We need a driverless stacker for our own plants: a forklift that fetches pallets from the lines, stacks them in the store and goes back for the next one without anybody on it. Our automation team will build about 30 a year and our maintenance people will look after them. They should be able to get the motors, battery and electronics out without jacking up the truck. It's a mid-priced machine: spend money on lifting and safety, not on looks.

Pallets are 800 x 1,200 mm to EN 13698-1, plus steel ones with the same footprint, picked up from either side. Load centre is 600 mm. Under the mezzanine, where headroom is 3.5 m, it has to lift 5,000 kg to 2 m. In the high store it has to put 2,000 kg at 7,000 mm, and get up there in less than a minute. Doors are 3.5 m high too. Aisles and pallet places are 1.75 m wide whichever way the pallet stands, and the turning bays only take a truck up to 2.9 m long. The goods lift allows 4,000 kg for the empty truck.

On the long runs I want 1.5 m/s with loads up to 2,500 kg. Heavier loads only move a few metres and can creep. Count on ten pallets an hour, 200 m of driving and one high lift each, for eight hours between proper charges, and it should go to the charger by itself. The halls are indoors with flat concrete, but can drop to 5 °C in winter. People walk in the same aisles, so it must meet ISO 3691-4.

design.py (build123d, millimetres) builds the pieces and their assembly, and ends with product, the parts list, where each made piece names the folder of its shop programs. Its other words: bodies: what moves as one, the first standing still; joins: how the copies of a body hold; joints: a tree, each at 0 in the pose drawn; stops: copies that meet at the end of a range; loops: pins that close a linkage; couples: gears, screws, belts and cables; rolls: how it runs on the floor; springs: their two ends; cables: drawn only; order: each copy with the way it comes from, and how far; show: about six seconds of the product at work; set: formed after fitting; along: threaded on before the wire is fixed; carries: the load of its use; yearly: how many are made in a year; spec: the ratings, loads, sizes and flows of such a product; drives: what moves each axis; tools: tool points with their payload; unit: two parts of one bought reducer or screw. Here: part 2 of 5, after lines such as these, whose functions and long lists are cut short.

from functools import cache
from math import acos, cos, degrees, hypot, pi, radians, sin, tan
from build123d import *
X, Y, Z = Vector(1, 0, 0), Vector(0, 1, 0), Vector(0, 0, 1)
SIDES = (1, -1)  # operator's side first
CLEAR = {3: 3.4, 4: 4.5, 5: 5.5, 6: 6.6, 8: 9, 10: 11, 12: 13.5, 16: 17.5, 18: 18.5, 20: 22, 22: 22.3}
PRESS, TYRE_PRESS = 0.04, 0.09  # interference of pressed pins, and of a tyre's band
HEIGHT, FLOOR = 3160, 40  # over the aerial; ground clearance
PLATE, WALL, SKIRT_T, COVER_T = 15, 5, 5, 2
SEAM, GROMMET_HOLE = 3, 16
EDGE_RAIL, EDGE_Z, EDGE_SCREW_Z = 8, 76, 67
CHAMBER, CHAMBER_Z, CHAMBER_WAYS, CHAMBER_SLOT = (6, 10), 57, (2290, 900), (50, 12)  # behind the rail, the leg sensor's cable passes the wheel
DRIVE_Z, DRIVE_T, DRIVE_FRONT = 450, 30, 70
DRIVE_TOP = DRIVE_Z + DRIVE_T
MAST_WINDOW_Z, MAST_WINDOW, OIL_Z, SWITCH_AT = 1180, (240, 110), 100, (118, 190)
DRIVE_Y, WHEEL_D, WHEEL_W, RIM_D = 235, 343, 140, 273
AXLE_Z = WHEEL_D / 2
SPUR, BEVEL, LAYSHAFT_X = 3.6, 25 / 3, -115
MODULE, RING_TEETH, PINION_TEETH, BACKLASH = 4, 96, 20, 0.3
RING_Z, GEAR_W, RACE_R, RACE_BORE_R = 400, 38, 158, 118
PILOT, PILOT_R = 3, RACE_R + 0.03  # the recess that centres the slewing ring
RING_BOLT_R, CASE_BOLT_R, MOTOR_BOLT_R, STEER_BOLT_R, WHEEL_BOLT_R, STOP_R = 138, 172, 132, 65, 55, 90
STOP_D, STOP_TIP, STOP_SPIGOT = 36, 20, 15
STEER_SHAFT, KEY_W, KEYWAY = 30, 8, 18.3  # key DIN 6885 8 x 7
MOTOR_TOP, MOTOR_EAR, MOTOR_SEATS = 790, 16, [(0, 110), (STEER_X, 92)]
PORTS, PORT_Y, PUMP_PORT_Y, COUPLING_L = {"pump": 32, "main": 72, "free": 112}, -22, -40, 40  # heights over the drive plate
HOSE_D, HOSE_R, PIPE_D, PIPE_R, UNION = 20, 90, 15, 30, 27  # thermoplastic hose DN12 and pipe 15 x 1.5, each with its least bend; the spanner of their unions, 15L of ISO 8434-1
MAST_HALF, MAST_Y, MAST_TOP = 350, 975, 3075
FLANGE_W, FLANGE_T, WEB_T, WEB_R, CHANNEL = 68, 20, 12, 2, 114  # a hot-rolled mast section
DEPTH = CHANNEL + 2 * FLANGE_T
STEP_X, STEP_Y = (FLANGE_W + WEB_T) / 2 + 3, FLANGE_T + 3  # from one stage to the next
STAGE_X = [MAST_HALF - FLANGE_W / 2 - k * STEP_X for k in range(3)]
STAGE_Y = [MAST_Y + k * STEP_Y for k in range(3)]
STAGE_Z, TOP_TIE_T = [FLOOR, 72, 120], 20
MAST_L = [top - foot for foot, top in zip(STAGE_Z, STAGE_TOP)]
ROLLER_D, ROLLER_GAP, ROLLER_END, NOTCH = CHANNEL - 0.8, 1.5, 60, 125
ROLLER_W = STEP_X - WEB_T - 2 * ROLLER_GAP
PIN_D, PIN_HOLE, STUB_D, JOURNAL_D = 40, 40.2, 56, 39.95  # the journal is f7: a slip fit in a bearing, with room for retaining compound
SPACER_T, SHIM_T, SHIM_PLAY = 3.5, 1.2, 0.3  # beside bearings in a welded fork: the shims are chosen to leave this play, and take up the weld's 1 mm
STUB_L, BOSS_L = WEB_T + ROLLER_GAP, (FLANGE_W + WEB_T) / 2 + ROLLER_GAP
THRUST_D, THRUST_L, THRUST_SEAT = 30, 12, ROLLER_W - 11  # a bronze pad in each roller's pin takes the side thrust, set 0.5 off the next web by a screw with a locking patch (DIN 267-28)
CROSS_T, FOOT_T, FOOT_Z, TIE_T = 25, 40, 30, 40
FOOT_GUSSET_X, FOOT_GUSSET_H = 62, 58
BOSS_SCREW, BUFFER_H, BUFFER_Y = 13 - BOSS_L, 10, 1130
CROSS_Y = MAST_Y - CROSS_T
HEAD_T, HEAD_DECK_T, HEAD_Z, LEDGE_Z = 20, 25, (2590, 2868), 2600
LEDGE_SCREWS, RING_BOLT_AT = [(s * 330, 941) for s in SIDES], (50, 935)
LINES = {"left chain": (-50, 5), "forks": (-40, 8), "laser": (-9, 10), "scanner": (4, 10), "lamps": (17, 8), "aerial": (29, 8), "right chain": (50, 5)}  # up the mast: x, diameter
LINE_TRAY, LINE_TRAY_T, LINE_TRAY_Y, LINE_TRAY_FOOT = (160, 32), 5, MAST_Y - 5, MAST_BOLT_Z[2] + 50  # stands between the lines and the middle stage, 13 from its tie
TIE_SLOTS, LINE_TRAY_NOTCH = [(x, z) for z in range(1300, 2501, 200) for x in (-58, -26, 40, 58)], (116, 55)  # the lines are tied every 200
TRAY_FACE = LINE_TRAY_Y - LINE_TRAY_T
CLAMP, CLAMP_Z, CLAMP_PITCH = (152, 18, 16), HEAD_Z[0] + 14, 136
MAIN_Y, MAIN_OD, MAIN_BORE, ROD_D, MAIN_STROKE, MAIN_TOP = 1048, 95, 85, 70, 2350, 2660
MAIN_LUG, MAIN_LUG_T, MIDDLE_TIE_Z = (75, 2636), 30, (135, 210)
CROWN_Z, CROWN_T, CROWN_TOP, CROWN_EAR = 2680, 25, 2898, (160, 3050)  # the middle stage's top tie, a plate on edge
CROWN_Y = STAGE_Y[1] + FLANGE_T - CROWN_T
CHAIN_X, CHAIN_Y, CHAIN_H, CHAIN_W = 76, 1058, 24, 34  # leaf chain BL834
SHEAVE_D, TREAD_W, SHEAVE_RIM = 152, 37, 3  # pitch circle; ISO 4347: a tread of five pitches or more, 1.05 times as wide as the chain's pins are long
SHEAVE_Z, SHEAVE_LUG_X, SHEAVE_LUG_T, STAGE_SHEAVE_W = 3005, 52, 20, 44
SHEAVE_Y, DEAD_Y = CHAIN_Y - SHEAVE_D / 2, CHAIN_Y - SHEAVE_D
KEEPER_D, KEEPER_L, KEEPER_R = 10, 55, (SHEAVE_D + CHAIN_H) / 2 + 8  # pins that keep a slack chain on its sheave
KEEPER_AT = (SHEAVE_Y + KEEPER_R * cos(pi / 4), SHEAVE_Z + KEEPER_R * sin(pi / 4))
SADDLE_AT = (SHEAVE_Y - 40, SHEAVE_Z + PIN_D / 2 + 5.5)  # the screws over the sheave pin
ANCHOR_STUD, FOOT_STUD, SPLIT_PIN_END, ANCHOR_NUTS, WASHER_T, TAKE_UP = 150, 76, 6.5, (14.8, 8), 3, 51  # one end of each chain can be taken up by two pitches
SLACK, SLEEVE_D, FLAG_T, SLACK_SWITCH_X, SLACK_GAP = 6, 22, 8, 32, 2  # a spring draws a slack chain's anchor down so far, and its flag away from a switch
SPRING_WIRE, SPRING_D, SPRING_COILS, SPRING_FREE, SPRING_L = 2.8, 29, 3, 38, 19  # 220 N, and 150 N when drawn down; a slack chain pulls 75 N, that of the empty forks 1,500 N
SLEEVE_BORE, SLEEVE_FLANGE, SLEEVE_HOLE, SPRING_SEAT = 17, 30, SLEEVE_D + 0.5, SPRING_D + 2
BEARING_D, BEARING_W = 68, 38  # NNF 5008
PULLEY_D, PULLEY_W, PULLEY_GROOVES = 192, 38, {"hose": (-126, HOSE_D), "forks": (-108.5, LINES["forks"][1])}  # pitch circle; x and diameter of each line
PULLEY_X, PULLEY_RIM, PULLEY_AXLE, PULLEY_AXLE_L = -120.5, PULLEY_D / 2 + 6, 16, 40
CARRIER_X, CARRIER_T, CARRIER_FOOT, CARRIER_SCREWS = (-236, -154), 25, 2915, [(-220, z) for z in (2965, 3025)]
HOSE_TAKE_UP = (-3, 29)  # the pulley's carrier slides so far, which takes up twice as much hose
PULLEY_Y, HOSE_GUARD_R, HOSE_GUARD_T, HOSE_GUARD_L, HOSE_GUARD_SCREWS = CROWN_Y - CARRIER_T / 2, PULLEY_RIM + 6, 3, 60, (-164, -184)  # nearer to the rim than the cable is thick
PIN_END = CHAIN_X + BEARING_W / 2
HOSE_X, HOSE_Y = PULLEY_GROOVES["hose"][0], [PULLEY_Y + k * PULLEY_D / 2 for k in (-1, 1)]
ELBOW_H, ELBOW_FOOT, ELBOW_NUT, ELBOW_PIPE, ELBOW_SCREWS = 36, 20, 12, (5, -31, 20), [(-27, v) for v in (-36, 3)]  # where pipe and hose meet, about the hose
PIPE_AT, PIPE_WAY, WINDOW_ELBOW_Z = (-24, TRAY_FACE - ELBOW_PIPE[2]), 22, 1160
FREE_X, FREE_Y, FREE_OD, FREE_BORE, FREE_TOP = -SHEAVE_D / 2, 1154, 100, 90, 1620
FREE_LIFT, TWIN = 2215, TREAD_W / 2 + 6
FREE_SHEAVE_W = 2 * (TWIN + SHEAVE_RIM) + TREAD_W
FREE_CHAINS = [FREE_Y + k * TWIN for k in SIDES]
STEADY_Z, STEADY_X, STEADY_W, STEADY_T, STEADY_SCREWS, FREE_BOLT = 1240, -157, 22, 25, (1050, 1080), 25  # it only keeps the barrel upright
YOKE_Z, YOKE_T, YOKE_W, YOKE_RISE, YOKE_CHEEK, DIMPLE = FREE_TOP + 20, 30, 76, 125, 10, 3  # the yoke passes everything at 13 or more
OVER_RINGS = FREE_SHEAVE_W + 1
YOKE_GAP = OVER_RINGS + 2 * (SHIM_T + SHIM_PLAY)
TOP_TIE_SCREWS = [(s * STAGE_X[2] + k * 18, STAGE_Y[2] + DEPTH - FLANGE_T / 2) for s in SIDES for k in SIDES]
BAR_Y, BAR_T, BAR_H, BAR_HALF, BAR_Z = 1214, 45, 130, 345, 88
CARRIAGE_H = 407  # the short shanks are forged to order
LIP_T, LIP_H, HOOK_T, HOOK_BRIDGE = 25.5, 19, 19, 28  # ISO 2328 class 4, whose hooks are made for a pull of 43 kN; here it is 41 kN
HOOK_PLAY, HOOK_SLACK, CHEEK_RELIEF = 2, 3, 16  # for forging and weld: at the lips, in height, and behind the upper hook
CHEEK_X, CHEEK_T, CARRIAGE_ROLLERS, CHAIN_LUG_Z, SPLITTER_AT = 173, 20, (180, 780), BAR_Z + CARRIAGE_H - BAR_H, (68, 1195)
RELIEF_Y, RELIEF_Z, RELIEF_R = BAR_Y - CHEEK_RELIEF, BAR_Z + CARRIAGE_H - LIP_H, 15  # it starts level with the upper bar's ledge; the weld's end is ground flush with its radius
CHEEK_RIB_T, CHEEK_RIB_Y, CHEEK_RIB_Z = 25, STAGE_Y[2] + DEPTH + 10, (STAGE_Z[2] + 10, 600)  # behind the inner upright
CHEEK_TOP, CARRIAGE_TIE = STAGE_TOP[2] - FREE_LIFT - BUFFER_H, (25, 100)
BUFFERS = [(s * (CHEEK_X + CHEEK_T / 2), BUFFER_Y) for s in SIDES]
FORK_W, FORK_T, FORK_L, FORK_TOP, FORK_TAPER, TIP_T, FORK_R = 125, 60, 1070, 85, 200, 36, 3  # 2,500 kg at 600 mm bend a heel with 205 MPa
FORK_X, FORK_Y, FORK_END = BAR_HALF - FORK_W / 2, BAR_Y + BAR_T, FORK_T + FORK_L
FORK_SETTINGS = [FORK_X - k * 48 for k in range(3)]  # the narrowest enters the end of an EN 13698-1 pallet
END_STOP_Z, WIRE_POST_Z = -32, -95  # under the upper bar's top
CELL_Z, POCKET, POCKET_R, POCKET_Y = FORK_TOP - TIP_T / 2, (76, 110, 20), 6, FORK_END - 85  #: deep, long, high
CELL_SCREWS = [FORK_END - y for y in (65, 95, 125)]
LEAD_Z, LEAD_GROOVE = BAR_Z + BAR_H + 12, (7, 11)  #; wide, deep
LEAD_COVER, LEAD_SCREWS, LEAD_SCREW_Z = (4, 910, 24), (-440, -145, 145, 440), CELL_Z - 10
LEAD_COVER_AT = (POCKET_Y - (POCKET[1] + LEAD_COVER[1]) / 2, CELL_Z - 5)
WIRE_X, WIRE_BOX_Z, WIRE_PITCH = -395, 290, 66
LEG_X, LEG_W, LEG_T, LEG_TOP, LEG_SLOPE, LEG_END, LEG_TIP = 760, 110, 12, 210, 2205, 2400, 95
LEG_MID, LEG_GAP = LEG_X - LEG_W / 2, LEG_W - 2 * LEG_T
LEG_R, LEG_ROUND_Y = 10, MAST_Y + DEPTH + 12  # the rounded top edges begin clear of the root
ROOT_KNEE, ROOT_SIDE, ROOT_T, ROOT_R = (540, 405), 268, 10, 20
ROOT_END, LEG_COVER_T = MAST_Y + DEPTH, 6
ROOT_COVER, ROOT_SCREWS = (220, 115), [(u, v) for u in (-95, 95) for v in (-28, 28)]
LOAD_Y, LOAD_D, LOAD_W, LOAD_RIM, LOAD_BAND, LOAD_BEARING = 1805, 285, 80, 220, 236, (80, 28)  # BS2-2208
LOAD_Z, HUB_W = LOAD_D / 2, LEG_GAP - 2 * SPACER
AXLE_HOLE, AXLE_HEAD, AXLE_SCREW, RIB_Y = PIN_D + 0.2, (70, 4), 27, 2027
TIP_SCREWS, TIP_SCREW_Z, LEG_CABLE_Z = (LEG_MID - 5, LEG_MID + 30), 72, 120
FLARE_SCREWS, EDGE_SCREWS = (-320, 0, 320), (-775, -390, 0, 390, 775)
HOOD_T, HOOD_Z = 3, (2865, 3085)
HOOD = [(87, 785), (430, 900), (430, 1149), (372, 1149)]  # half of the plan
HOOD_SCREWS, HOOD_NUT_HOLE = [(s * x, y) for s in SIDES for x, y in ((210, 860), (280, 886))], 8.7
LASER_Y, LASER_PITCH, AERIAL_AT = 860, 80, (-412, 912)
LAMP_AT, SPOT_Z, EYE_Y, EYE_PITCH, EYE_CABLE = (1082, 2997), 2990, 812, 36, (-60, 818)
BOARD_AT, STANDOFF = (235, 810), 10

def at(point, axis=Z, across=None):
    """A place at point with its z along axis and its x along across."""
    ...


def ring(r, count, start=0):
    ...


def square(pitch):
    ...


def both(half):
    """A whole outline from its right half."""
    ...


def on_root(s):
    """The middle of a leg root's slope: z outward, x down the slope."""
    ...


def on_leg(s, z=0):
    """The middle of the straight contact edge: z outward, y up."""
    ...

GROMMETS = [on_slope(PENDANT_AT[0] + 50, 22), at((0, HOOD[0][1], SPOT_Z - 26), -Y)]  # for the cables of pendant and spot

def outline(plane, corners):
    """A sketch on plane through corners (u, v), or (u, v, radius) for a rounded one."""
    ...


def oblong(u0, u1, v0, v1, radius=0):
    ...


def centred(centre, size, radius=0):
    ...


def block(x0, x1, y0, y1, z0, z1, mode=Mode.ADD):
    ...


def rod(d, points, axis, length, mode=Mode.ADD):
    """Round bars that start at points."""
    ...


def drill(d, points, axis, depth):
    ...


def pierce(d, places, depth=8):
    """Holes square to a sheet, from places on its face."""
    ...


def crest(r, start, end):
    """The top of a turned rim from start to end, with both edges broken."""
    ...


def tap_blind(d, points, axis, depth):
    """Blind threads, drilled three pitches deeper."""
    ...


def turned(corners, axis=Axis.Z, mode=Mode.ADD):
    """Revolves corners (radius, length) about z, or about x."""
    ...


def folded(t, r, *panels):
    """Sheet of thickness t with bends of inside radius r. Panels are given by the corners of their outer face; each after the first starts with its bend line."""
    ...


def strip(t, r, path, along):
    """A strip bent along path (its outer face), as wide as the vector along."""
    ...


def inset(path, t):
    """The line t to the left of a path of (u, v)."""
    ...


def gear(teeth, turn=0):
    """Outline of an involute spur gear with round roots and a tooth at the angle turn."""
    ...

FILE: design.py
def make_cylinder_foot():
    tip, web, front = MAST_HALF - FLANGE_W, STAGE_X[0] - WEB_T / 2, MAST_Y + FLANGE_T
    with BuildPart() as foot:  # welded to the cross plate, and from below into the channel of each upright
        extrude(outline(Plane.XY, both([(tip, MAST_Y), (tip, front), (web, front, 5), (web, front + CHANNEL, 5), (tip, front + CHANNEL), (tip, MAST_Y + DEPTH, 15)])), FOOT_T, dir=Z)
        drill(25, [(0, MAIN_Y)], Z, FOOT_T)
        drill(50, [*((s * CHAIN_X, CHAIN_Y) for s in SIDES), (2 * FREE_X, FREE_CHAINS[1])], Z, FOOT_T)  # for the anchors' nuts
    return foot.part


def make_foot_gusset():
    back = STAGE_Y[2] - 6
    with BuildPart() as gusset:
        extrude(outline(Plane.YZ, [(MAST_Y, 0), (back, 0), (back, 15), (MAST_Y + 12, FOOT_GUSSET_H), (MAST_Y, FOOT_GUSSET_H)]), CROSS_T / 2, both=True)
    return gusset.part


def thrust_pad_seat():
    """The inside of a roller's pin, from its open end inward to its setting screw."""
    return [(THRUST_D / 2 + 0.55, ROLLER_W), (THRUST_D / 2 + 0.05, ROLLER_W - 0.5), (THRUST_D / 2 + 0.05, THRUST_SEAT), (6, THRUST_SEAT)]


def make_roller_stub():
    r = (PIN_D + PRESS) / 2
    with BuildPart() as stub:  # bevelled for its weld
        turned([(6, -STUB_L), (STUB_D / 2 - 6, -STUB_L), (STUB_D / 2, 6 - STUB_L), (STUB_D / 2, 0), (r, 0), (r, ROLLER_W - 1), (r - 1, ROLLER_W), *thrust_pad_seat()])
    return stub.part


def make_thrust_pad():
    r = THRUST_D / 2
    with BuildPart() as pad:  # greased
        turned([(0, 0), (r - 0.5, 0), (r, 0.5), (r, THRUST_L - 1), (r - 1, THRUST_L), (0, THRUST_L)])
    return pad.part


def make_roller_boss():
    with BuildPart() as boss:
        turned([(PIN_D / 2, -BOSS_L + 1), (PIN_D / 2 + 1, -BOSS_L), (STUB_D / 2 - 1, -BOSS_L), (STUB_D / 2, 1 - BOSS_L), (STUB_D / 2, -ROLLER_GAP), (PIN_D / 2, -ROLLER_GAP)])
        drill(5, [(STUB_D / 2, 0, BOSS_SCREW)], -X, STUB_D / 2)  # set screw for the pin
    return boss.part


def make_roller_pin():
    r, journal = (PIN_D + PRESS) / 2, JOURNAL_D / 2
    with BuildPart() as pin:  # pressed into its boss only, for no anvil reaches behind the roller: that slips over the primed journal, where medium-strength anaerobic compound keeps it off the next web. An M12 puller takes the setting screw's place to draw it out
        turned([(7, -BOSS_L), (r - 1, -BOSS_L), (r, 1 - BOSS_L), (r, -2 * ROLLER_GAP), (journal, -ROLLER_GAP), (journal, ROLLER_W - 1), (journal - 1, ROLLER_W), *thrust_pad_seat(), (6, -STUB_L), (7, -STUB_L)])
    return pin.part


def make_head_plate():
    with BuildPart() as plate:
        extrude(outline(Plane.XZ, oblong(-MAST_HALF, MAST_HALF, *HEAD_Z)), HEAD_T, dir=Y)
        drill(12, [(s * MAIN_LUG[0], 0, MAIN_LUG[1]) for s in SIDES], Y, HEAD_T)
        drill(6, [(s * CLAMP_PITCH / 2, 0, CLAMP_Z) for s in SIDES], Y, HEAD_T)
    return plate.part


def slack_seats(places, t):
    """For the sprung anchors at places on a plate's underside, x toward the switch: the sleeve's hole, the spring's seat and the switch's thread."""
    drill(SLEEVE_HOLE, [p.position for p in places], Z, t)
    drill(SPRING_SEAT, [p.position for p in places], Z, SPRING_L)
    drill(18, [(p * Pos(SLACK_SWITCH_X, 0)).position for p in places], Z, t)


DECK_ANCHORS, LUG_ANCHORS = [at((s * CHAIN_X, DEAD_Y), Z, -s * X) for s in SIDES], [Pos(0, y) for y in FREE_CHAINS]


def make_head_deck():
    with BuildPart() as deck:
        extrude(outline(Plane.XY, both([(80, 795), (MAST_HALF, 890), (MAST_HALF, MAST_Y)])), HEAD_DECK_T, dir=Z)
        slack_seats(DECK_ANCHORS, HEAD_DECK_T)
        drill(CLEAR[6], HOOD_SCREWS, Z, HEAD_DECK_T)
        drill(6, [(HOSE_X + u, HOSE_Y[0] + v) for u, v in ELBOW_SCREWS], Z, HEAD_DECK_T)
        drill(PIPE_WAY, [PIPE_AT], Z, HEAD_DECK_T)
        drill(CLEAR[5], [(s * EYE_PITCH / 2, EYE_Y) for s in SIDES], Z, HEAD_DECK_T)
        drill(GROMMET_HOLE + 6, [EYE_CABLE], Z, HEAD_DECK_T)  # clears the grommet of the scanner's cable
    return deck.part


def make_head_ledge():
    with BuildPart() as ledge:
        extrude(outline(Plane.XY, both([(60, 850), (MAST_HALF - 5, 932, 8), (MAST_HALF - 5, MAST_Y - HEAD_T)])), LEG_T, dir=Z)
        extrude(outline(Plane.XY, centred((PIPE_AT[0], MAST_Y - HEAD_T), (PIPE_WAY, 2 * PIPE_WAY), 10)), LEG_T, dir=Z, mode=Mode.SUBTRACT)
        drill(6, [*LEDGE_SCREWS, RING_BOLT_AT], Z, LEG_T)
    return ledge.part


def make_head_gusset():
    with BuildPart() as gusset:
        extrude(outline(Plane.YZ, [(868, LEDGE_Z + LEG_T), (MAST_Y - HEAD_T, LEDGE_Z + LEG_T), (MAST_Y - HEAD_T, HEAD_Z[1]), (832, HEAD_Z[1])]), PLATE / 2, both=True)
    return gusset.part


WINDOW_ELBOW = at((PIPE_AT[0] + ELBOW_PIPE[1], TRAY_FACE, WINDOW_ELBOW_Z), -Y, Z)


def make_line_tray():
    (w, deep), (notch_w, notch_h) = LINE_TRAY, LINE_TRAY_NOTCH
    web = Plane.XZ.offset(-LINE_TRAY_Y)
    with BuildPart() as tray:  # welded in between mast tie and head plate
        add(strip(LINE_TRAY_T, LINE_TRAY_T, both([(w / 2, y, LINE_TRAY_FOOT) for y in (LINE_TRAY_Y - deep, LINE_TRAY_Y)]), Z * (HEAD_Z[0] - LINE_TRAY_FOOT)))
        extrude(outline(web, centred((0, HEAD_Z[0]), (notch_w, 2 * notch_h), 10)), LINE_TRAY_T, mode=Mode.SUBTRACT)
        with BuildSketch(web), Locations(*TIE_SLOTS):
            SlotOverall(14, 6, rotation=90)
        extrude(amount=LINE_TRAY_T, mode=Mode.SUBTRACT)
        pierce(6, [WINDOW_ELBOW * Pos(*p) for p in ELBOW_SCREWS])
    return tray.part


ROOT = [(LEG_X, LEG_TOP), (LEG_X, ROOT_SIDE), ROOT_KNEE, (MAST_HALF, ROOT_KNEE[1])]
LEG = [(LEG_END, FLOOR), (LEG_END, LEG_TIP), (LEG_SLOPE, LEG_TOP)]


def make_root_plate():
    low, side, knee, top = inset(ROOT, ROOT_T)
    with BuildPart() as plate:
        extrude(outline(Plane.XZ, [(MAST_HALF, FLOOR), (LEG_X - LEG_T, FLOOR), (LEG_X - LEG_T, LEG_TOP), low, (*side, ROOT_R), (*knee, ROOT_R), top]), PLATE / 2, both=True)
        drill(36, [(LEG_MID, -PLATE, LEG_CABLE_Z)], Y, 2 * PLATE)
        drill(5, [(-WIRE_X + k * WIRE_PITCH / 2, -PLATE, WIRE_BOX_Z) for k in SIDES], Y, 2 * PLATE)
        drill(16, [(-WIRE_X, -PLATE, WIRE_BOX_Z)], Y, 2 * PLATE)
    return plate.part


def make_root_cap():
    face = Pos(0, -MAST_Y - DEPTH / 2, 0) * on_root(1)
    with BuildPart() as cap:
        add(strip(ROOT_T, ROOT_R, [(x, -DEPTH / 2, z) for x, z in ROOT], Y * DEPTH))
        extrude(outline(face, oblong(-50, 50, -25, 25, 24)), 2 * ROOT_T, both=True, mode=Mode.SUBTRACT)  # hand hole
        pierce(5, [face * Pos(*p) for p in ROOT_SCREWS], 2 * ROOT_T)
    return cap.part


def make_root_cover():
    with BuildPart() as cover:
        with BuildSketch():
            RectangleRounded(*ROOT_COVER, 5)
            with Locations(*ROOT_SCREWS):
                Circle(CLEAR[5] / 2, mode=Mode.SUBTRACT)
        extrude(amount=COVER_T)
    return cover.part


def make_root_floor():
    with BuildPart() as floor:
        Box(LEG_X - LEG_T - MAST_HALF, DEPTH - PLATE, LEG_T, align=(Align.CENTER, Align.MIN, Align.MIN))
        drill(20, [(0, DEPTH / 2)], Z, LEG_T)  # drain
    return floor.part


def make_root_rib():
    low, back = FLOOR + LEG_T, ROOT_END - PLATE
    with BuildPart() as rib:  # carries the inner leg plate on to the cross plate
        extrude(outline(Plane.YZ, [(MAST_Y + 15, low), (back, low), (back, ROOT_SIDE), (MAST_Y, ROOT_SIDE), (MAST_Y, low + 15)]), LEG_T / 2, both=True)
        drill(36, [(-LEG_T, MAST_Y + 60, LEG_CABLE_Z + 23)], X, 2 * LEG_T)
    return rib.part


def leg_plate(start, side):
    """A plate of a leg from y = start. Its top edge toward side is rounded, with the cutter's run-out at the root."""
    extrude(outline(Plane.YZ, [(start, FLOOR), *LEG, (start, LEG_TOP)]), LEG_T / 2, both=True)
    first = Vector(side * (LEG_T / 2 + 2), LEG_ROUND_Y, LEG_TOP)
    with BuildSketch(Plane(first, x_dir=-side * X, z_dir=side * Y), mode=Mode.PRIVATE) as corner:
        Rectangle(LEG_R + 2, LEG_R, align=(Align.MIN, Align.MAX))
        with Locations((LEG_R + 2, -LEG_R)):
            Circle(LEG_R, mode=Mode.SUBTRACT)
    extrude(corner.sketch, LEG_END - LEG_ROUND_Y, dir=Y, mode=Mode.SUBTRACT)
    revolve(corner.sketch, Axis(first, side * Z), 90, mode=Mode.SUBTRACT)
    drill(AXLE_HOLE, [(-LEG_T, LOAD_Y, LOAD_Z)], X, 2 * LEG_T)


def outer_leg_plate(s):
    with BuildPart() as plate:
        leg_plate(MAST_Y, s)
        drill(5, [(-LEG_T, LOAD_Y, LOAD_Z + k * AXLE_SCREW) for k in SIDES], X, 2 * LEG_T)
        drill(4, [(-LEG_T, on_leg(1).position.Y + u, EDGE_SCREW_Z) for u in EDGE_SCREWS[1:]], X, 2 * LEG_T)
        extrude(outline(Plane.YZ, centred((CHAMBER_WAYS[0], CHAMBER_Z + 1), CHAMBER_SLOT, 5)), LEG_T, both=True, mode=Mode.SUBTRACT)
    return plate.part


def make_right_outer_leg_plate():
    return outer_leg_plate(1)


def make_left_outer_leg_plate():
    return outer_leg_plate(-1)


def inner_leg_plate(s):
    with BuildPart() as plate:
        leg_plate(ROOT_END, -s)
    return plate.part


def make_right_inner_leg_plate():
    return inner_leg_plate(1)


def make_left_inner_leg_plate():
    return inner_leg_plate(-1)


def make_leg_flange():
    with BuildPart() as flange:
        Box(LEG_GAP, LOAD_Y - LOAD_D / 2 - 4 - ROOT_END, LEG_T, align=(Align.CENTER, Align.MIN, Align.MIN))
    return flange.part


def make_leg_rib():
    with BuildPart() as rib:
        block(-LEG_GAP / 2, LEG_GAP / 2, -10, 10, FLOOR + 20, LEG_TOP - LEG_COVER_T)
        tap_blind(6, [(0, 0, LEG_TOP - LEG_COVER_T)], -Z, 14)
    return rib.part


def make_leg_end():
    with BuildPart() as end:
        block(-LEG_GAP / 2, LEG_GAP / 2, -LEG_T / 2, LEG_T / 2, FLOOR, LEG_TIP - 5.5)
        drill(6, [(x - LEG_MID, -LEG_T, TIP_SCREW_Z) for x in TIP_SCREWS], Y, 2 * LEG_T)
        drill(12, [(sum(TIP_SCREWS) / 2 - LEG_MID, -LEG_T, TIP_SCREW_Z)], Y, 2 * LEG_T)
    return end.part


def make_leg_cover():
    half = LEG_GAP / 2 - 0.5
    with BuildPart() as cover:
        add(strip(LEG_COVER_T, 10, [(-half, y, z) for y, z in ((LOAD_Y + LOAD_D / 2 - 8, LEG_TOP), LEG[2], LEG[1])], X * 2 * half))
        drill(CLEAR[6], [(0, RIB_Y, LEG_TOP)], -Z, LEG_COVER_T)
    return cover.part


def make_load_hub():
    r, w, seat = LOAD_BEARING[0] / 2 - PRESS / 2, LOAD_W / 2, HUB_W / 2 - LOAD_BEARING[1] + 0.5
    half = [(r - 4, seat), (r, seat), (r, w - 1), (r + 1, w), (LOAD_RIM / 2 - 1, w), ((LOAD_RIM + TYRE_PRESS) / 2, w - 3)]
    with BuildPart() as hub:
        turned([*half, *((x, -z) for x, z in reversed(half))])
    return hub.part


def make_load_axle():
    r = PIN_D / 2 - 0.02
    with BuildPart() as axle:
        turned([(0, -LEG_W), (r - 1, -LEG_W), (r, 1 - LEG_W), (r, 0), (AXLE_HEAD[0] / 2, 0), (AXLE_HEAD[0] / 2, AXLE_HEAD[1] - 1), (AXLE_HEAD[0] / 2 - 1, AXLE_HEAD[1]), (0, AXLE_HEAD[1])])
        drill(CLEAR[5], [(k * AXLE_SCREW, 0) for k in SIDES], Z, AXLE_HEAD[1])
    return axle.part


def make_spacer():
    with BuildPart() as spacer:
        turned(oblong(PIN_D / 2 + 0.15, 24, 0, SPACER_T))
    return spacer.part


# ================================================================ middle and inner stages
def make_middle_tie():
    with BuildPart() as tie:
        block(FLANGE_W + 3 - MAST_HALF, MAST_HALF - FLANGE_W - 3, -PLATE, 0, *MIDDLE_TIE_Z)
    return tie.part


def make_crown():
    half, (x, z) = STAGE_X[1] - FLANGE_W / 2, CROWN_EAR
    with BuildPart() as crown:  # the ram stands 66 behind the sheaves: the plate's height takes that twist into the uprights
        extrude(outline(Plane.XZ, both([(half, CROWN_Z), (half, z), (half - 30, z), (x, CROWN_TOP, 40)])), CROWN_T, dir=Y)
        drill(10, [(u, 0, v) for u, v in CARRIER_SCREWS], Y, CROWN_T)
    return crown.part


def make_ram_seat():
    half = SHEAVE_LUG_X - SHEAVE_LUG_T
    with BuildPart() as seat:
        block(-half, half, CROWN_Y + CROWN_T, MAIN_Y + ROD_D / 2, 0, CROWN_T)
        drill(CLEAR[16], [(0, MAIN_Y)], Z, CROWN_T)
    return seat.part


def make_sheave_lug():
    back, r, (front, screw_z), (y, z) = MAIN_Y + ROD_D / 2, PIN_HOLE / 2, SADDLE_AT, KEEPER_AT
    with BuildPart() as lug:  # the load presses the sheave pin into an open saddle, and a screw stands over it
        extrude(outline(Plane.YZ, [(CROWN_Y + CROWN_T, CROWN_Z), (back, CROWN_Z), (back, z + 25, 25), (y - 25, z + 25, 15), (SHEAVE_Y + r, screw_z + 15), (SHEAVE_Y + r, SHEAVE_Z), (SHEAVE_Y - r, SHEAVE_Z),
                                   (SHEAVE_Y - r, screw_z + 15, 3), (front, screw_z + 15, 3), (front, SHEAVE_Z - 35, 20), (CROWN_Y, CROWN_TOP + 40, 20), (CROWN_Y, CROWN_TOP), (CROWN_Y + CROWN_T, CROWN_TOP)]), SHEAVE_LUG_T / 2, both=True)
        drill(PIN_HOLE, [(-SHEAVE_LUG_T, SHEAVE_Y, SHEAVE_Z)], X, 2 * SHEAVE_LUG_T)
        drill(KEEPER_D - PRESS, [(-SHEAVE_LUG_T, y, z)], X, 2 * SHEAVE_LUG_T)
        drill(10, [(0, *SADDLE_AT)], Y, SHEAVE_Y - front)
    return lug.part


def make_sheave_pin():
    r = PIN_D / 2 - 0.02
    with BuildPart() as pin:
        turned([(0, -PIN_END), (r - 1, -PIN_END), (r, 1 - PIN_END), (r, PIN_END), (24, PIN_END), (24, PIN_END + 4), (23, PIN_END + 5), (0, PIN_END + 5)])
        tap_blind(10, [(0, 0, -PIN_END)], Z, 25)
    return pin.part

def make_stage_sheave():
    bore, tread, w, seat = (BEARING_D - PRESS) / 2, (SHEAVE_D - CHAIN_H) / 2, STAGE_SHEAVE_W / 2, BEARING_W / 2 - 0.5
    with BuildPart() as sheave:
        turned([(bore + 1, -w), *crest(tread + 8, -w, -TREAD_W / 2), (tread, -TREAD_W / 2), (tread, TREAD_W / 2), *crest(tread + 8, TREAD_W / 2, w), (bore - 3, w), (bore - 3, seat), (bore, seat), (bore, 1 - w)])
    return sheave.part


def make_hose_pulley():
    w, bore, grooves = PULLEY_W / 2, PULLEY_AXLE / 2 + 0.1, []
    low, high = CARRIER_X[1] - PULLEY_X + 0.2, CARRIER_X[1] - PULLEY_X + PULLEY_AXLE_L - 0.2
    for x, d in PULLEY_GROOVES.values():
        root, z, half = (PULLEY_D - d) / 2, x - PULLEY_X, (d + 1) / 2
        grooves += [(PULLEY_RIM, z - half), (root, z - half), (root, z + half), (PULLEY_RIM, z + half)]
    with BuildPart() as pulley:  # the axle's head lies in its face
        turned([(bore + 0.5, low), (15, low), (15, -w), (PULLEY_RIM, -w), *grooves, (PULLEY_RIM, w), (28, w), (28, high), (bore + 0.5, high), (bore, high - 0.5), (bore, low + 0.5)])
    return pulley.part


def make_pulley_carrier():
    (left, right), top, (down, up) = CARRIER_X, SHEAVE_Z + HOSE_GUARD_R, HOSE_TAKE_UP
    with BuildPart() as carrier:  # slides up on the crown's ear to tighten the hose
        extrude(outline(Plane.XZ, [(left, CARRIER_FOOT), (right, CARRIER_FOOT), (right, top), (HOSE_GUARD_SCREWS[1] - 10, top), (left, CROWN_EAR[1])]), CARRIER_T / 2, both=True)
        with BuildSketch(Plane.XZ), Locations(*((x, z - (down + up) / 2) for x, z in CARRIER_SCREWS)):
            SlotCenterToCenter(up - down, CLEAR[10], rotation=90)
        extrude(amount=CARRIER_T, both=True, mode=Mode.SUBTRACT)
        tap_blind(12, [(right, 0, SHEAVE_Z)], -X, 22)
        tap_blind(6, [(x, 0, top) for x in HOSE_GUARD_SCREWS], -Z, 12)
    return carrier.part


def make_hose_guard():
    half, near, far = (HOSE_GUARD_R + HOSE_GUARD_T) * tan(pi / 8), PULLEY_X - PULLEY_W / 2, PULLEY_X + PULLEY_W / 2
    side = [(far, half), (near, half), (near, CARRIER_T / 2), (HOSE_GUARD_SCREWS[1] - 10, CARRIER_T / 2)]
    top = [(x, y, HOSE_GUARD_T) for x, y in (*side, *((x, -y) for x, y in reversed(side)))]
    edges = [(Vector(near, k * half, HOSE_GUARD_T), Vector(far, k * half, HOSE_GUARD_T), (k * Y - Z).normalized() * HOSE_GUARD_L) for k in SIDES]
    with BuildPart() as guard:  # keeps hose and cable in their grooves at three places
        add(folded(HOSE_GUARD_T, HOSE_GUARD_T, top, *([a, b, b + down, a + down] for a, b, down in edges)))
        drill(CLEAR[6], [(x, 0) for x in HOSE_GUARD_SCREWS], Z, HOSE_GUARD_T)
    return guard.part


def anchor_sleeve(plate):
    """Between the flag and the stop nut; its flange lands on the plate when the chain is slack."""
    bore, r, flange, top = SLEEVE_BORE / 2, SLEEVE_D / 2, SLEEVE_FLANGE / 2, plate + SLACK
    with BuildPart() as sleeve:
        turned([(bore, 0), (r - 0.5, 0), (r, 0.5), (r, top), (flange, top), (flange, top + WASHER_T), (bore, top + WASHER_T)])
    return sleeve.part


def make_deck_sleeve():
    return anchor_sleeve(HEAD_DECK_T)


def make_lug_sleeve():
    return anchor_sleeve(TIE_T)


def make_anchor_flag():
    with BuildPart() as flag:  # the nut's washer, and what the slack switch sees
        extrude(outline(Plane.XY, oblong(-20, SLACK_SWITCH_X + 12, -20, 20, 8)), FLAG_T, dir=Z)
        drill(CLEAR[16], [(0, 0)], Z, FLAG_T)
    return flag.part


def make_anchor_spring():
    return collar(SPRING_D - 2 * SPRING_WIRE, SPRING_D, SPRING_L)


def make_inner_foot():
    half, slot, back = STAGE_X[2] + WEB_T / 2, MAIN_OD / 2 + 3, FREE_Y + FREE_OD / 2
    with BuildPart() as foot:  # the free cylinder stands on it, and all four chains end on it
        extrude(outline(Plane.XY, both([(slot, 1100, 30), (slot, STAGE_Y[2]), (half, STAGE_Y[2]), (half, back)])), TIE_T, dir=Z)
        drill(CLEAR[16], [*((s * CHAIN_X, CHAIN_Y) for s in SIDES), *((2 * FREE_X, y) for y in FREE_CHAINS)], Z, TIE_T)
        drill(CLEAR[12], [(FREE_X + k * FREE_BOLT, FREE_Y) for k in SIDES], Z, TIE_T)
    return foot.part


def make_steady():
    left, right, back = STEADY_X - STEADY_W / 2, STEADY_X + STEADY_W / 2, STEADY_SCREWS[1] + 14
    tip, front = FLANGE_W / 2 - STAGE_X[2], STAGE_Y[2]
    with BuildPart() as steady:  # reaches between the carriage's cheek and the hose pulley
        extrude(outline(Plane.XY, [(tip, front), (right, front, 10), (right, back, 8), (left, back, 8), (left, front + FLANGE_T + 5, 8), (tip, front + FLANGE_T)]), STEADY_T, dir=-Z)
        drill(10, [(STEADY_X, y) for y in STEADY_SCREWS], -Z, STEADY_T)
    return steady.part


def make_top_tie():
    web, tip, back = STAGE_X[2], STAGE_X[2] + FLANGE_W / 2, STAGE_Y[2] + DEPTH
    with BuildPart() as tie:  # cut away for the middle stage's top rollers
        extrude(outline(Plane.XY, both([(web - 10, BUFFER_Y - 25, 10), (web, back - 28, 8), (tip, back - 28, 6), (tip, back + 10, 10)])), TOP_TIE_T, dir=Z)
        drill(CLEAR[10], TOP_TIE_SCREWS, Z, TOP_TIE_T)
        drill(6, BUFFERS, Z, TOP_TIE_T)
    return tie.part


def make_yoke_base():
    with BuildPart() as base:
        Box(YOKE_W, YOKE_GAP, YOKE_T, align=(Align.CENTER, Align.CENTER, Align.MIN))
        drill(CLEAR[16], [(0, 0)], Z, YOKE_T)
    return base.part


def make_yoke_cheek():
    half, top = YOKE_W / 2, YOKE_RISE + KEEPER_R + 16
    with BuildPart() as cheek:  # bored singly; a mandrel holds the pair in line for welding
        extrude(outline(Plane.XZ, both([(half, 0), (half, YOKE_RISE + half), (16, top, 12)])), YOKE_CHEEK / 2, both=True)
        drill(PIN_HOLE, [(0, -YOKE_CHEEK, YOKE_RISE)], Y, 2 * YOKE_CHEEK)
        drill(KEEPER_D - PRESS, [(0, -YOKE_CHEEK, YOKE_RISE + KEEPER_R)], Y, 2 * YOKE_CHEEK)
        drill(5, [(-half, 0, YOKE_RISE)], X, half)  # set screw for the pin
    return cheek.part


def make_yoke_pin():
    r, half = PIN_D / 2 - 0.01, YOKE_GAP / 2 + YOKE_CHEEK
    with BuildPart() as pin:  # g6, a sliding fit in the bearings; the set screws stand in its dimples
        turned([(0, -half), (r - 1, -half), (r, 1 - half), (r, half - 1), (r - 1, half), (0, half)])
        drill(5.5, [(-PIN_D / 2, 0, k * (half - YOKE_CHEEK / 2)) for k in SIDES], X, DIMPLE)
    return pin.part


def make_twin_sheave():
    bore, tread, w, seat = (BEARING_D - PRESS) / 2, (SHEAVE_D - CHAIN_H) / 2, FREE_SHEAVE_W / 2, OVER_RINGS / 2 - BEARING_W + 0.5
    rim, rib, groove = TWIN + TREAD_W / 2, TWIN - TREAD_W / 2, (LINES["forks"][1] + 1) / 2
    half = [(bore - 3, seat), (bore, seat), (bore, w - 1), (bore + 1, w), *crest(tread + 6, w, rim), (tread, rim), (tread, rib), *crest(tread + 12, rib, groove), (tread + 8, groove)]
    with BuildPart() as sheave:  # two chain treads, and a groove for the fork cable between them
        turned([*half, *((x, -z) for x, z in reversed(half))])
    return sheave.part


# ================================================================ carriage
def make_carriage_bar():
    with BuildPart() as bar:  # lip of ISO 2328 class 4
        block(-BAR_HALF, BAR_HALF, 0, BAR_T, -BAR_H, 0)
        block(-BAR_HALF, BAR_HALF, 0, BAR_T - LIP_T, -LIP_H, 0, Mode.SUBTRACT)
        tap_blind(10, [(s * x, BAR_T - LIP_T / 2, 0) for s in SIDES for x in FORK_SETTINGS], -Z, 20)  # fork locks
        for s in SIDES:
            tap_blind(10, [(s * BAR_HALF, BAR_T - 18, END_STOP_Z)], -s * X, 25)  # end stops for the forks
        tap_blind(8, [(-BAR_HALF, BAR_T / 2, WIRE_POST_Z)], X, 18)  # post for the draw wire
    return bar.part


def make_carriage_cheek():
    front, tie = STAGE_Y[2] + DEPTH / 2 - 48, FORK_Y - CARRIAGE_TIE[0]
    with BuildPart() as cheek:  # its ends meet the inner stage's foot and the buffers under the top tie; the forks' hooks slide past its relief
        extrude(outline(Plane.YZ, [(front, STAGE_Z[2], 30), (BAR_Y, STAGE_Z[2]), (BAR_Y, RELIEF_Z), (RELIEF_Y, RELIEF_Z, RELIEF_R), (RELIEF_Y, RELIEF_Z + 80, 60),
                                   (tie, CHEEK_TOP - CARRIAGE_TIE[1] - 20), (tie, CHEEK_TOP), (front, CHEEK_TOP, 30)]), CHEEK_T / 2, both=True)
        drill(STUB_D + 0.3, [(-CHEEK_T, front + 48, z) for z in CARRIAGE_ROLLERS], X, 2 * CHEEK_T)
    return cheek.part


def make_cheek_rib():
    low, high = CHEEK_RIB_Z
    with BuildPart() as rib:  # on the cheek's outer face; it widens the joints with both bars, where the forks' hooks pull and their heels push
        extrude(outline(Plane.YZ, [(CHEEK_RIB_Y, low), (BAR_Y, low), (BAR_Y, RELIEF_Z), (RELIEF_Y, RELIEF_Z, RELIEF_R), (RELIEF_Y, high), (CHEEK_RIB_Y, high)]), CHEEK_RIB_T / 2, both=True)
    return rib.part


def make_carriage_tie():
    with BuildPart() as tie:  # braces the cheeks at the upper rollers
        Box(2 * (CHEEK_X + CHEEK_T), *CARRIAGE_TIE, align=(Align.CENTER, Align.MIN, Align.MAX))
    return tie.part


def make_chain_lug():
    front = FREE_CHAINS[1] - 20
    with BuildPart() as lug:
        extrude(outline(Plane.XY, [(-20, front), (54, front, 12), (114, BAR_Y), (-48, BAR_Y), (-20, FREE_Y + 18, 40)]), TIE_T, dir=Z)
        slack_seats(LUG_ANCHORS, TIE_T)
        tap_blind(5, [(*SPLITTER_AT, TIE_T)], -Z, 12)
    return lug.part


# ================================================================ hood
def make_hood():
    with BuildPart() as hood:
        add(strip(HOOD_T, 4, [(x, y, HOOD_Z[0]) for x, y in both(HOOD[::-1])], Z * (HOOD_Z[1] - HOOD_Z[0])))
        pierce(CLEAR[22], [at((s * HOOD[1][0], *LAMP_AT), X) for s in SIDES])
        pierce(CLEAR[8], [at((0, HOOD[0][1], SPOT_Z), Y)])
        pierce(GROMMET_HOLE, GROMMETS[1:])
    return hood.part


def hood_plan(*notch):
    """The inside of the hood, cut away at the back for the mast."""
    _, front, corner, back, _ = inset([(0, HOOD[0][1]), *HOOD], HOOD_T)
    return both([(*front, 4), (*corner, 4), (*back, 4), (MAST_HALF + 22, back[1]), *notch])


def make_hood_floor():
    with BuildPart() as floor:
        extrude(outline(Plane.XY, hood_plan((MAST_HALF + 22, CROSS_Y - 2), (172, CROSS_Y - 2), (172, 833, 10))), HOOD_T, dir=Z)
        drill(HOOD_NUT_HOLE, HOOD_SCREWS, Z, HOOD_T)
        drill(GROMMET_HOLE, [*((s * EYE_PITCH / 2, EYE_Y) for s in SIDES), EYE_CABLE], Z, HOOD_T)  # for the scanner's screws and cable
    return floor.part


def make_hood_roof():
    with BuildPart() as roof:
        extrude(outline(Plane.XY, hood_plan((MAST_HALF + 22, 914, 10), (150, 914, 6), (150, 865, 6), (53, 865, 6), (53, 914, 6))), HOOD_T, dir=Z)
        drill(66, [(0, LASER_Y)], Z, HOOD_T)
        drill(CLEAR[5], [(x, LASER_Y + y) for x, y in square(LASER_PITCH)], Z, HOOD_T)
        drill(CLEAR[12], [AERIAL_AT], Z, HOOD_T)
    return roof.part


def make_steering_pinion():
    with BuildPart() as pinion:
        extrude(gear(PINION_TEETH), GEAR_W, dir=Z)
        drill(STEER_SHAFT, [(0, 0)], Z, GEAR_W)
        block(0, KEYWAY, -KEY_W / 2, KEY_W / 2, 0, GEAR_W, Mode.SUBTRACT)
    return pinion.part


# ================================================================ bought: fasteners and bearings
def hexagon(across, z, height, mode=Mode.ADD):
    extrude(outline(Plane.XY.offset(z), ring(across / 2 / cos(pi / 6), 6)), height, dir=Z, mode=mode)


@cache
def cap_screw(d, length):
    with BuildPart() as screw:
        head = {3: 5.5, 4: 7, 5: 8.5, 6: 10, 8: 13, 10: 16, 12: 18, 16: 24}[d] / 2
        turned([(0, -length), (d / 2, -length), (d / 2, 0), (head, 0), (head, d), (0, d)])
        hexagon(0.8 * d, d / 2, d, Mode.SUBTRACT)
    return screw.part


@cache
def button_screw(d, length):
    with BuildPart() as screw:
        turned([(0, -length), (d / 2, -length), (d / 2, 0), (0.95 * d, 0), (0.86 * d, 0.22 * d), (0.4 * d, 0.55 * d), (0, 0.55 * d)])
        hexagon(0.6 * d, 0.15 * d, d, Mode.SUBTRACT)
    return screw.part


@cache
def sunk_screw(d, length):
    with BuildPart() as screw:
        turned([(0, -length), (d / 2, -length), (d / 2, -0.62 * d), (1.12 * d, 0), (0, 0)])
        hexagon(0.6 * d, -0.4 * d, d, Mode.SUBTRACT)
    return screw.part


@cache
def nut(d, across, height):
    with BuildPart() as body:
        hexagon(across, 0, height)
        drill(d, [(0, 0)], Z, height)
    return body.part


@cache
def lock_nut(d, across, height, over_insert):
    with BuildPart() as body:
        add(nut(d, across, height))
        turned(oblong(d / 2, 0.45 * across, height, over_insert))
    return body.part


@cache
def collar(bore, d, height):
    """A washer or, without a bore, a dowel."""
    with BuildPart() as body:
        turned(oblong(bore / 2, d / 2, 0, height))
    return body.part


@cache
def inner_ring(race, width):
    """The inner ring of a sealed roller bearing, with its rollers."""
    with BuildPart() as body:
        turned([(PIN_D / 2, 0), (race, 0), (race, 4), (race + 4, 4), (race + 4, width - 4), (race, width - 4), (race, width), (PIN_D / 2, width)])
    return body.part


@cache
def outer_ring(race, d, width):
    r = race + 0.05
    with BuildPart() as body:
        turned([(r, 0.5), (d / 2, 0.5), (d / 2, width - 0.5), (r, width - 0.5), (r, width - 3.95), (r + 4, width - 3.95), (r + 4, 3.95), (r, 3.95)])
    return body.part


def make_clinch_nut():
    with BuildPart() as body:
        turned([(3, -0.9), (HOOD_NUT_HOLE / 2, -0.9), (HOOD_NUT_HOLE / 2, 0), (5.5, 0), (5.5, 4), (3, 4)])
    return body.part


def make_shoulder_screw():
    with BuildPart() as screw:  # ISO 7379
        turned([(0, -18), (6, -18), (6, -4), (4.8, -4), (4.8, 0), (PULLEY_AXLE / 2, 0), (PULLEY_AXLE / 2, PULLEY_AXLE_L), (12, PULLEY_AXLE_L), (12, PULLEY_AXLE_L + 10), (0, PULLEY_AXLE_L + 10)])
        hexagon(8, PULLEY_AXLE_L + 3.4, 6.6, Mode.SUBTRACT)
    return screw.part


def make_eye_bolt():
    with BuildPart() as bolt:
        turned([(0, -13), (3, -13), (3, 0), (10, 0), (10, 2.7), (2.2, 6), (0, 6)])
        with Locations(at((0, 0, 18.5), Y)):
            Torus(14, 4)
    return bolt.part


@cache
def split_pin():
    with BuildPart() as pin:  # ISO 1234, opened behind an M16 stud
        rod(3.6, [(0, 0, 1.5)], -Z, 19)
        rod(7.1, [(0, -1.8, 4.5)], Y, 3.6)
        drill(3.5, [(0, -1.8, 4.5)], Y, 3.6)
        extrude(outline(Plane.XZ, [(0, -18.6), *both([(7.2, -22.6), (8, -21), (1, -16.8)])]), 1.4, both=True)
    return pin.part


def grommet(wall):
    r = GROMMET_HOLE / 2
    with BuildPart() as body:
        turned([(r - 2, 2), (r + 2, 2), (r + 2, 0), (r, 0), (r, -wall), (r + 1.5, -wall), (r, -wall - 2), (r - 2, -wall - 2)])
    return body.part


def make_window_edging():
    w, h = MAST_WINDOW
    with BuildPart() as edging:
        for y, depth, lap in ((-2, 2, 4), (0, PLATE, 0), (PLATE, 2, 1.5)):
            extrude(outline(Plane.XZ.offset(-y), centred((0, 0), (w + 2 * lap, h + 2 * lap), 15 + lap)), depth, dir=Y)
        extrude(outline(Plane.XZ, centred((0, 0), (w - 4, h - 4), 13)), 2 * PLATE, both=True, mode=Mode.SUBTRACT)
    return edging.part


def make_buffer():
    with BuildPart() as buffer:
        turned([(0, -BUFFER_H), (12.5, -BUFFER_H, 2), (12.5, 0), (3, 0), (3, 18), (0, 18)])
    return buffer.part


def make_line_clamp():
    with BuildPart() as clamp:
        Box(*CLAMP, align=(Align.CENTER, Align.MIN, Align.CENTER))
        for x, d in LINES.values():
            drill(d, [(x, CLAMP[1] / 2, -CLAMP[2])], Z, 2 * CLAMP[2])
        drill(CLEAR[6], [(s * CLAMP_PITCH / 2, 0, 0) for s in SIDES], Y, CLAMP[1])
    return clamp.part


@cache
def hexagon_screw(d, length):
    across, height = {10: (16, 6.4), 20: (30, 12.5)}[d]
    with BuildPart() as bolt:
        hexagon(across, 0, height)
        rod(d, [(0, 0)], -Z, length)
    return bolt.part


@cache
def set_screw(d, length):
    with BuildPart() as screw:
        rod(d, [(0, 0)], -Z, length)
        hexagon(d / 2, -0.6 * d, 0.6 * d, Mode.SUBTRACT)
    return screw.part


def make_standoff():
    with BuildPart() as post:
        hexagon(5.5, 0, STANDOFF)
        rod(3, [(0, 0)], -Z, 6)
        drill(3, [(0, 0, STANDOFF)], -Z, 7)
    return post.part


@cache
def tyre(bore, d, width, edge):
    with BuildPart() as band:
        turned([(bore / 2, -width / 2), (d / 2, -width / 2, edge), (d / 2, width / 2, edge), (bore / 2, width / 2)])
    return band.part


# ================================================================ bought: mast section and forks
def upright(stage, s, *ends):
    """A stage's length of rolled section, about its middle, on the side s. At each of ends (1 the top, -1 the foot) a roller's stub goes through the web, and a notch lets the roller out."""
    w, half = FLANGE_W / 2, MAST_L[stage] / 2
    extrude(outline(Plane.XY, both([(w, -DEPTH / 2), (w, -CHANNEL / 2), (WEB_T / 2, -CHANNEL / 2, WEB_R), (WEB_T / 2, CHANNEL / 2, WEB_R), (w, CHANNEL / 2), (w, DEPTH / 2)])), half, both=True)
    for k in ends:
        notch = oblong(-k * s * WEB_T / 2, -k * s * FLANGE_W, k * (half - NOTCH), k * (half + NOTCH), 6)
        extrude(outline(Plane.XZ.offset(-k * (CHANNEL / 2 - 2 * WEB_R)), notch), 2 * FLANGE_T, dir=k * Y, mode=Mode.SUBTRACT)
        drill(STUB_D + 0.3, [(-WEB_T, k * STEP_Y, k * (half - ROLLER_END))], X, 2 * WEB_T)


TOP_TIE_HOLES = [(x - STAGE_X[2], (DEPTH - FLANGE_T) / 2, MAST_L[2] / 2) for x, y in TOP_TIE_SCREWS[:2]]


def outer_upright(s):
    with BuildPart() as bar:
        upright(0, s, 1)
    return bar.part


def make_middle_upright():
    with BuildPart() as bar:
        upright(1, 1, *SIDES)
    return bar.part


def inner_upright(s):
    with BuildPart() as bar:
        upright(2, s, -1)
        drill(10, TOP_TIE_HOLES, -Z, 24)
    return bar.part


def lead_screws(s):
    return [(-s * (FORK_W / 2 - LEAD_COVER[0]), LEAD_COVER_AT[0] + u, LEAD_SCREW_Z) for u in LEAD_SCREWS]


def countersunk(d, places, depth):
    with Locations(*places):
        CounterSinkHole(CLEAR[d] / 2, 1.12 * d, depth, 90)


def fork(s):
    top, back, flank = BAR_Z + CARRIAGE_H, -LIP_T - HOOK_T, Plane.YZ.offset(-s * FORK_W / 2)
    upper, low, lower = top - LIP_H + HOOK_PLAY, BAR_Z - HOOK_SLACK, BAR_Z + LIP_H - HOOK_SLACK
    with BuildPart() as body:  # hooks of ISO 2328 class 4: it hangs on the upper lip and leans on the lower bar, and has play everywhere else
        extrude(outline(Plane.YZ, [(0, FORK_TOP - FORK_T, 20), (FORK_END - FORK_TAPER, FORK_TOP - FORK_T), (FORK_END, FORK_TOP - TIP_T, 6), (FORK_END, FORK_TOP, 6), (FORK_T, FORK_TOP, 20), (FORK_T, top + HOOK_BRIDGE, 4),
                                   (back, top + HOOK_BRIDGE, 4), (back, upper), (-LIP_T, upper), (-LIP_T, top), (HOOK_PLAY, top), (HOOK_PLAY, top - BAR_H - 10), (0, top - BAR_H - 30), (0, low),
                                   (-LIP_T - HOOK_PLAY, low), (-LIP_T - HOOK_PLAY, lower), (back - HOOK_PLAY, lower), (back - HOOK_PLAY, BAR_Z - HOOK_BRIDGE, 4), (0, BAR_Z - HOOK_BRIDGE)]), FORK_W / 2, both=True)
        fillet([edge for edge in body.edges().filter_by(Axis.Y) if edge.length > FORK_L / 2], FORK_R)
        for k in SIDES:  # lead-in
            extrude(outline(Plane.XY, [(k * (FORK_W / 2 - 8), FORK_END), (k * FORK_W / 2, FORK_END - 24), (k * FORK_W / 2, FORK_END)]), FORK_TOP, dir=Z, mode=Mode.SUBTRACT)
        drill(CLEAR[10], [(0, -LIP_T / 2, top)], Z, HOOK_BRIDGE)
        extrude(outline(flank, centred((POCKET_Y, CELL_Z), POCKET[1:], POCKET_R)), POCKET[0], dir=s * X, mode=Mode.SUBTRACT)
        drill(12, [(-s * FORK_W / 4, FORK_END, CELL_Z)], -Y, FORK_END - POCKET_Y)  # for the beam
        countersunk(5, [(0, y, FORK_TOP) for y in CELL_SCREWS], TIP_T / 2)
        with BuildSketch(flank):  # the lead's groove, in the middle of the shank and above the middle of the blade
            with BuildLine():
                FilletPolyline((-5, LEAD_Z), (FORK_T / 2, LEAD_Z), (FORK_T / 2, CELL_Z), (POCKET_Y, CELL_Z), radius=17.5)
            trace(line_width=LEAD_GROOVE[0])
        extrude(amount=LEAD_GROOVE[1], dir=s * X, mode=Mode.SUBTRACT)
        extrude(outline(flank, centred(LEAD_COVER_AT, (LEAD_COVER[1] + 1, LEAD_COVER[2] + 0.4), 5)), LEAD_COVER[0], dir=s * X, mode=Mode.SUBTRACT)
        drill(4, lead_screws(s), s * X, 10)
    return body.part


def make_lead_cover():
    t, length, high = LEAD_COVER
    with BuildPart() as cover:  # flush with the fork's flank
        extrude(outline(Plane.YZ, centred((0, LEAD_COVER_AT[1]), (length, high), 5)), t, dir=X)
        countersunk(4, [at((0, u, LEAD_SCREW_Z), -X) for u in LEAD_SCREWS], t)
    return cover.part


# ================================================================ bought: drive unit, about the steering axis
CASE_BOLTS, RING_BOLTS, MOTOR_BOLTS = ring(CASE_BOLT_R, 6, 30), ring(RING_BOLT_R, 8, 22.5), ring(MOTOR_BOLT_R, 4, 45)
WHEEL_BOLTS, WHEEL_FACE = ring(WHEEL_BOLT_R, 5, 90), -10


def make_gearbox_case():
    with BuildPart() as case:
        rod(370, [(0, 0, RING_Z)], -Z, 18)
        turned(oblong(RACE_R - 10, PILOT_R, RING_Z, RING_Z + 2 * PILOT))  # spigot in the slewing ring
        rod(196, [(LAYSHAFT_X, 0, 350)], Z, RING_Z - 350)
        rod(90, [(0, 0, 350)], Z, 70)
        block(-160, -78, -55, 55, AXLE_Z, 350)
        rod(224, [(-160, 0, AXLE_Z)], X, 82)
        rod(110, [(-78, 0, AXLE_Z)], X, 47.9)
        drill(184, [(LAYSHAFT_X, 0, 359.9)], Z, 18.2)  # spur stage
        drill(56, [(0, 0, 359.9)], Z, 18.2)
        drill(44.08, [(0, 0, 378)], Z, 42)
        drill(30.08, [(LAYSHAFT_X, 0, 270)], Z, 114)
        drill(206, [(-130, 0, AXLE_Z)], X, 42.1)  # bevel stage
        drill(50.08, [(-152, 0, AXLE_Z)], X, 122)
        drill(10, [(*p, RING_Z) for p in CASE_BOLTS], -Z, 18)
        with BuildSketch(Plane.XY.offset(RING_Z)):  # groove for the stop pin
            SlotArc(Edge.make_three_point_arc(*((STOP_R * cos(radians(a)), STOP_R * sin(radians(a))) for a in (-94, 0, 94))), STOP_TIP + 2)
        extrude(amount=-12, mode=Mode.SUBTRACT)
    return case.part


def make_gearbox_input():
    with BuildPart() as pinion:
        turned([(0, 360), (-LAYSHAFT_X / (1 + SPUR), 360), (-LAYSHAFT_X / (1 + SPUR), 378), (22, 378), (22, 420), (0, 420)])
        extrude(outline(Plane.XY.offset(384), ring(14.05, 6)), 36, dir=Z, mode=Mode.SUBTRACT)
    return pinion.part


def make_gearbox_layshaft():
    wheel = -LAYSHAFT_X * SPUR / (1 + SPUR) - 0.3
    with BuildPart() as shaft:
        turned([(0, AXLE_Z + 70), (70 / BEVEL, AXLE_Z + 70), (100 / BEVEL, AXLE_Z + 100), (100 / BEVEL, 280), (15, 280), (15, 360), (wheel, 360), (wheel, 378), (15, 378), (15, 383), (0, 383)])
    return shaft.part


def make_gearbox_output():
    with BuildPart() as shaft:
        turned([(0, -151), (25, -151), (25, -100), (70, -100), (70, LAYSHAFT_X + 70 / BEVEL + 0.3), (100, LAYSHAFT_X + 100 / BEVEL + 0.3), (100, -88), (25, -88), (25, -30), (75, -30), (75, WHEEL_FACE), (30, WHEEL_FACE), (30, 4), (0, 4)], Axis.X)
        drill(12, [(WHEEL_FACE, *p) for p in WHEEL_BOLTS], -X, 20)
    return shaft.part


def make_drive_rim():
    r, w = RIM_D / 2, WHEEL_W / 2
    with BuildPart() as rim:
        turned([(30.05, WHEEL_FACE), (r - 14, WHEEL_FACE, 8), (r - 12, -w), (r, -w), (r, w), (r - 12, w), (r - 14, WHEEL_FACE + 16, 8), (30.05, WHEEL_FACE + 16)], Axis.X)
        drill(CLEAR[12], [(WHEEL_FACE, *p) for p in WHEEL_BOLTS], X, 16)
    return rim.part


def make_slewing_gear():
    with BuildPart() as gear_ring:
        extrude(gear(RING_TEETH, 180 / RING_TEETH), GEAR_W, dir=Z)
        turned([(0, 0), (RACE_R + 0.05, 0), (RACE_R + 0.05, 17.9), (RACE_R + 6.05, 24), (RACE_R + 0.05, 30.1), (RACE_R + 0.05, GEAR_W), (0, GEAR_W)], mode=Mode.SUBTRACT)
        drill(CLEAR[10], CASE_BOLTS, Z, GEAR_W)
    return gear_ring.part


def make_slewing_race():
    top = DRIVE_Z + PILOT - RING_Z
    with BuildPart() as race:
        turned([(RACE_BORE_R, 8), (RACE_R, 8), (RACE_R, 18), (RACE_R + 6, 24), (RACE_R, 30), (RACE_R, top - 0.5), (RACE_R - 0.5, top), (RACE_BORE_R, top)])
        drill(12, [(*p, top) for p in RING_BOLTS], -Z, 30)
    return race.part


def make_traction_stator():
    with BuildPart() as motor:
        fins = [p for z in range(530, MOTOR_TOP - 50, 24) for p in ((107, z), (114, z), (114, z + 10), (107, z + 10))]
        turned([(15.05, 470), (54.98, 470), (54.98, DRIVE_TOP), (114, DRIVE_TOP), (114, 515), (107, 515), *fins, (107, 760), (100, MOTOR_TOP), (15.05, MOTOR_TOP),
                (15.05, 760.1), (30, 760.1), (66, 740), (66, 535), (30, 514.9), (15.05, 514.9)])
        block(-36, 36, 95, 145, 670, 755)  # terminal box
        with BuildSketch(Plane.XY.offset(DRIVE_TOP)), PolarLocations(MOTOR_BOLT_R - 15, 4, 45):  # ears
            SlotCenterToCenter(30, 30)
        extrude(amount=MOTOR_EAR)
        drill(CLEAR[12], [(*p, DRIVE_TOP) for p in MOTOR_BOLTS], Z, MOTOR_EAR)
    return motor.part


def make_traction_rotor():
    with BuildPart() as rotor:
        turned([(0, 425), (15, 425), (15, 515), (22, 515), (22, 545), (65, 545), (65, 730), (22, 730), (22, 760), (15, 760), (15, 850), (6, 850), (6, 870), (0, 870)])
        extrude(outline(Plane.XY.offset(385), ring(14, 6)), 40, dir=Z)
        rod(140, [(0, 0, MOTOR_TOP + 1)], Z, 10)  # brake disc
    return rotor.part


def make_brake():
    with BuildPart() as brake:
        turned([(74, 0), (90, 0), (90, 62), (17, 62), (17, 11.3), (74, 11.3)])
    return brake.part


@cache
def encoder():
    with BuildPart() as body:
        turned([(6.1, 0), (32, 0), (32, 38, 4), (0, 38), (0, 20), (6.1, 20)])
        rod(14, [(0, 28, 22)], Y, 16)  # M12 plug
    return body.part


def make_steering_motor():
    with BuildPart() as motor:  # z = 0 on the drive plate
        turned([(20.04, -28), (45.98, -28), (45.98, 0), (76, 0), (76, 14), (52, 14), (52, 130), (55, 130), (55, 300, 8), (0, 300), (0, 40.1), (24.1, 40.1), (24.1, 29.9), (20.04, 29.9)])
        block(-30, 30, 50, 85, 215, 280)  # terminal box
        drill(CLEAR[10], ring(STEER_BOLT_R, 4, 45), Z, 14)
    return motor.part


def make_steering_output():
    with BuildPart() as shaft:  # z = 0 under the pinion
        turned([(0, 1), (STEER_SHAFT / 2 - 0.01, 1), (STEER_SHAFT / 2 - 0.01, GEAR_W), (20, GEAR_W), (20, 110), (24, 110), (24, 120), (0, 120)])
        block(11, 16, -KEY_W / 2, KEY_W / 2, 4, 32, Mode.SUBTRACT)
        drill(10, [(0, 0, 1)], Z, 24)
    return shaft.part


def make_key():
    with BuildPart() as key:
        block(11, 18, 0.015 - KEY_W / 2, KEY_W / 2 - 0.015, 4, 32)
    return key.part


# ================================================================ bought: hydraulics
def coupling(point):
    """A pipe coupling of ISO 8434-1 that points along x."""
    extrude(outline(at(point, X, Z), ring(UNION / 2 / cos(pi / 6), 6)), COUPLING_L, dir=X)
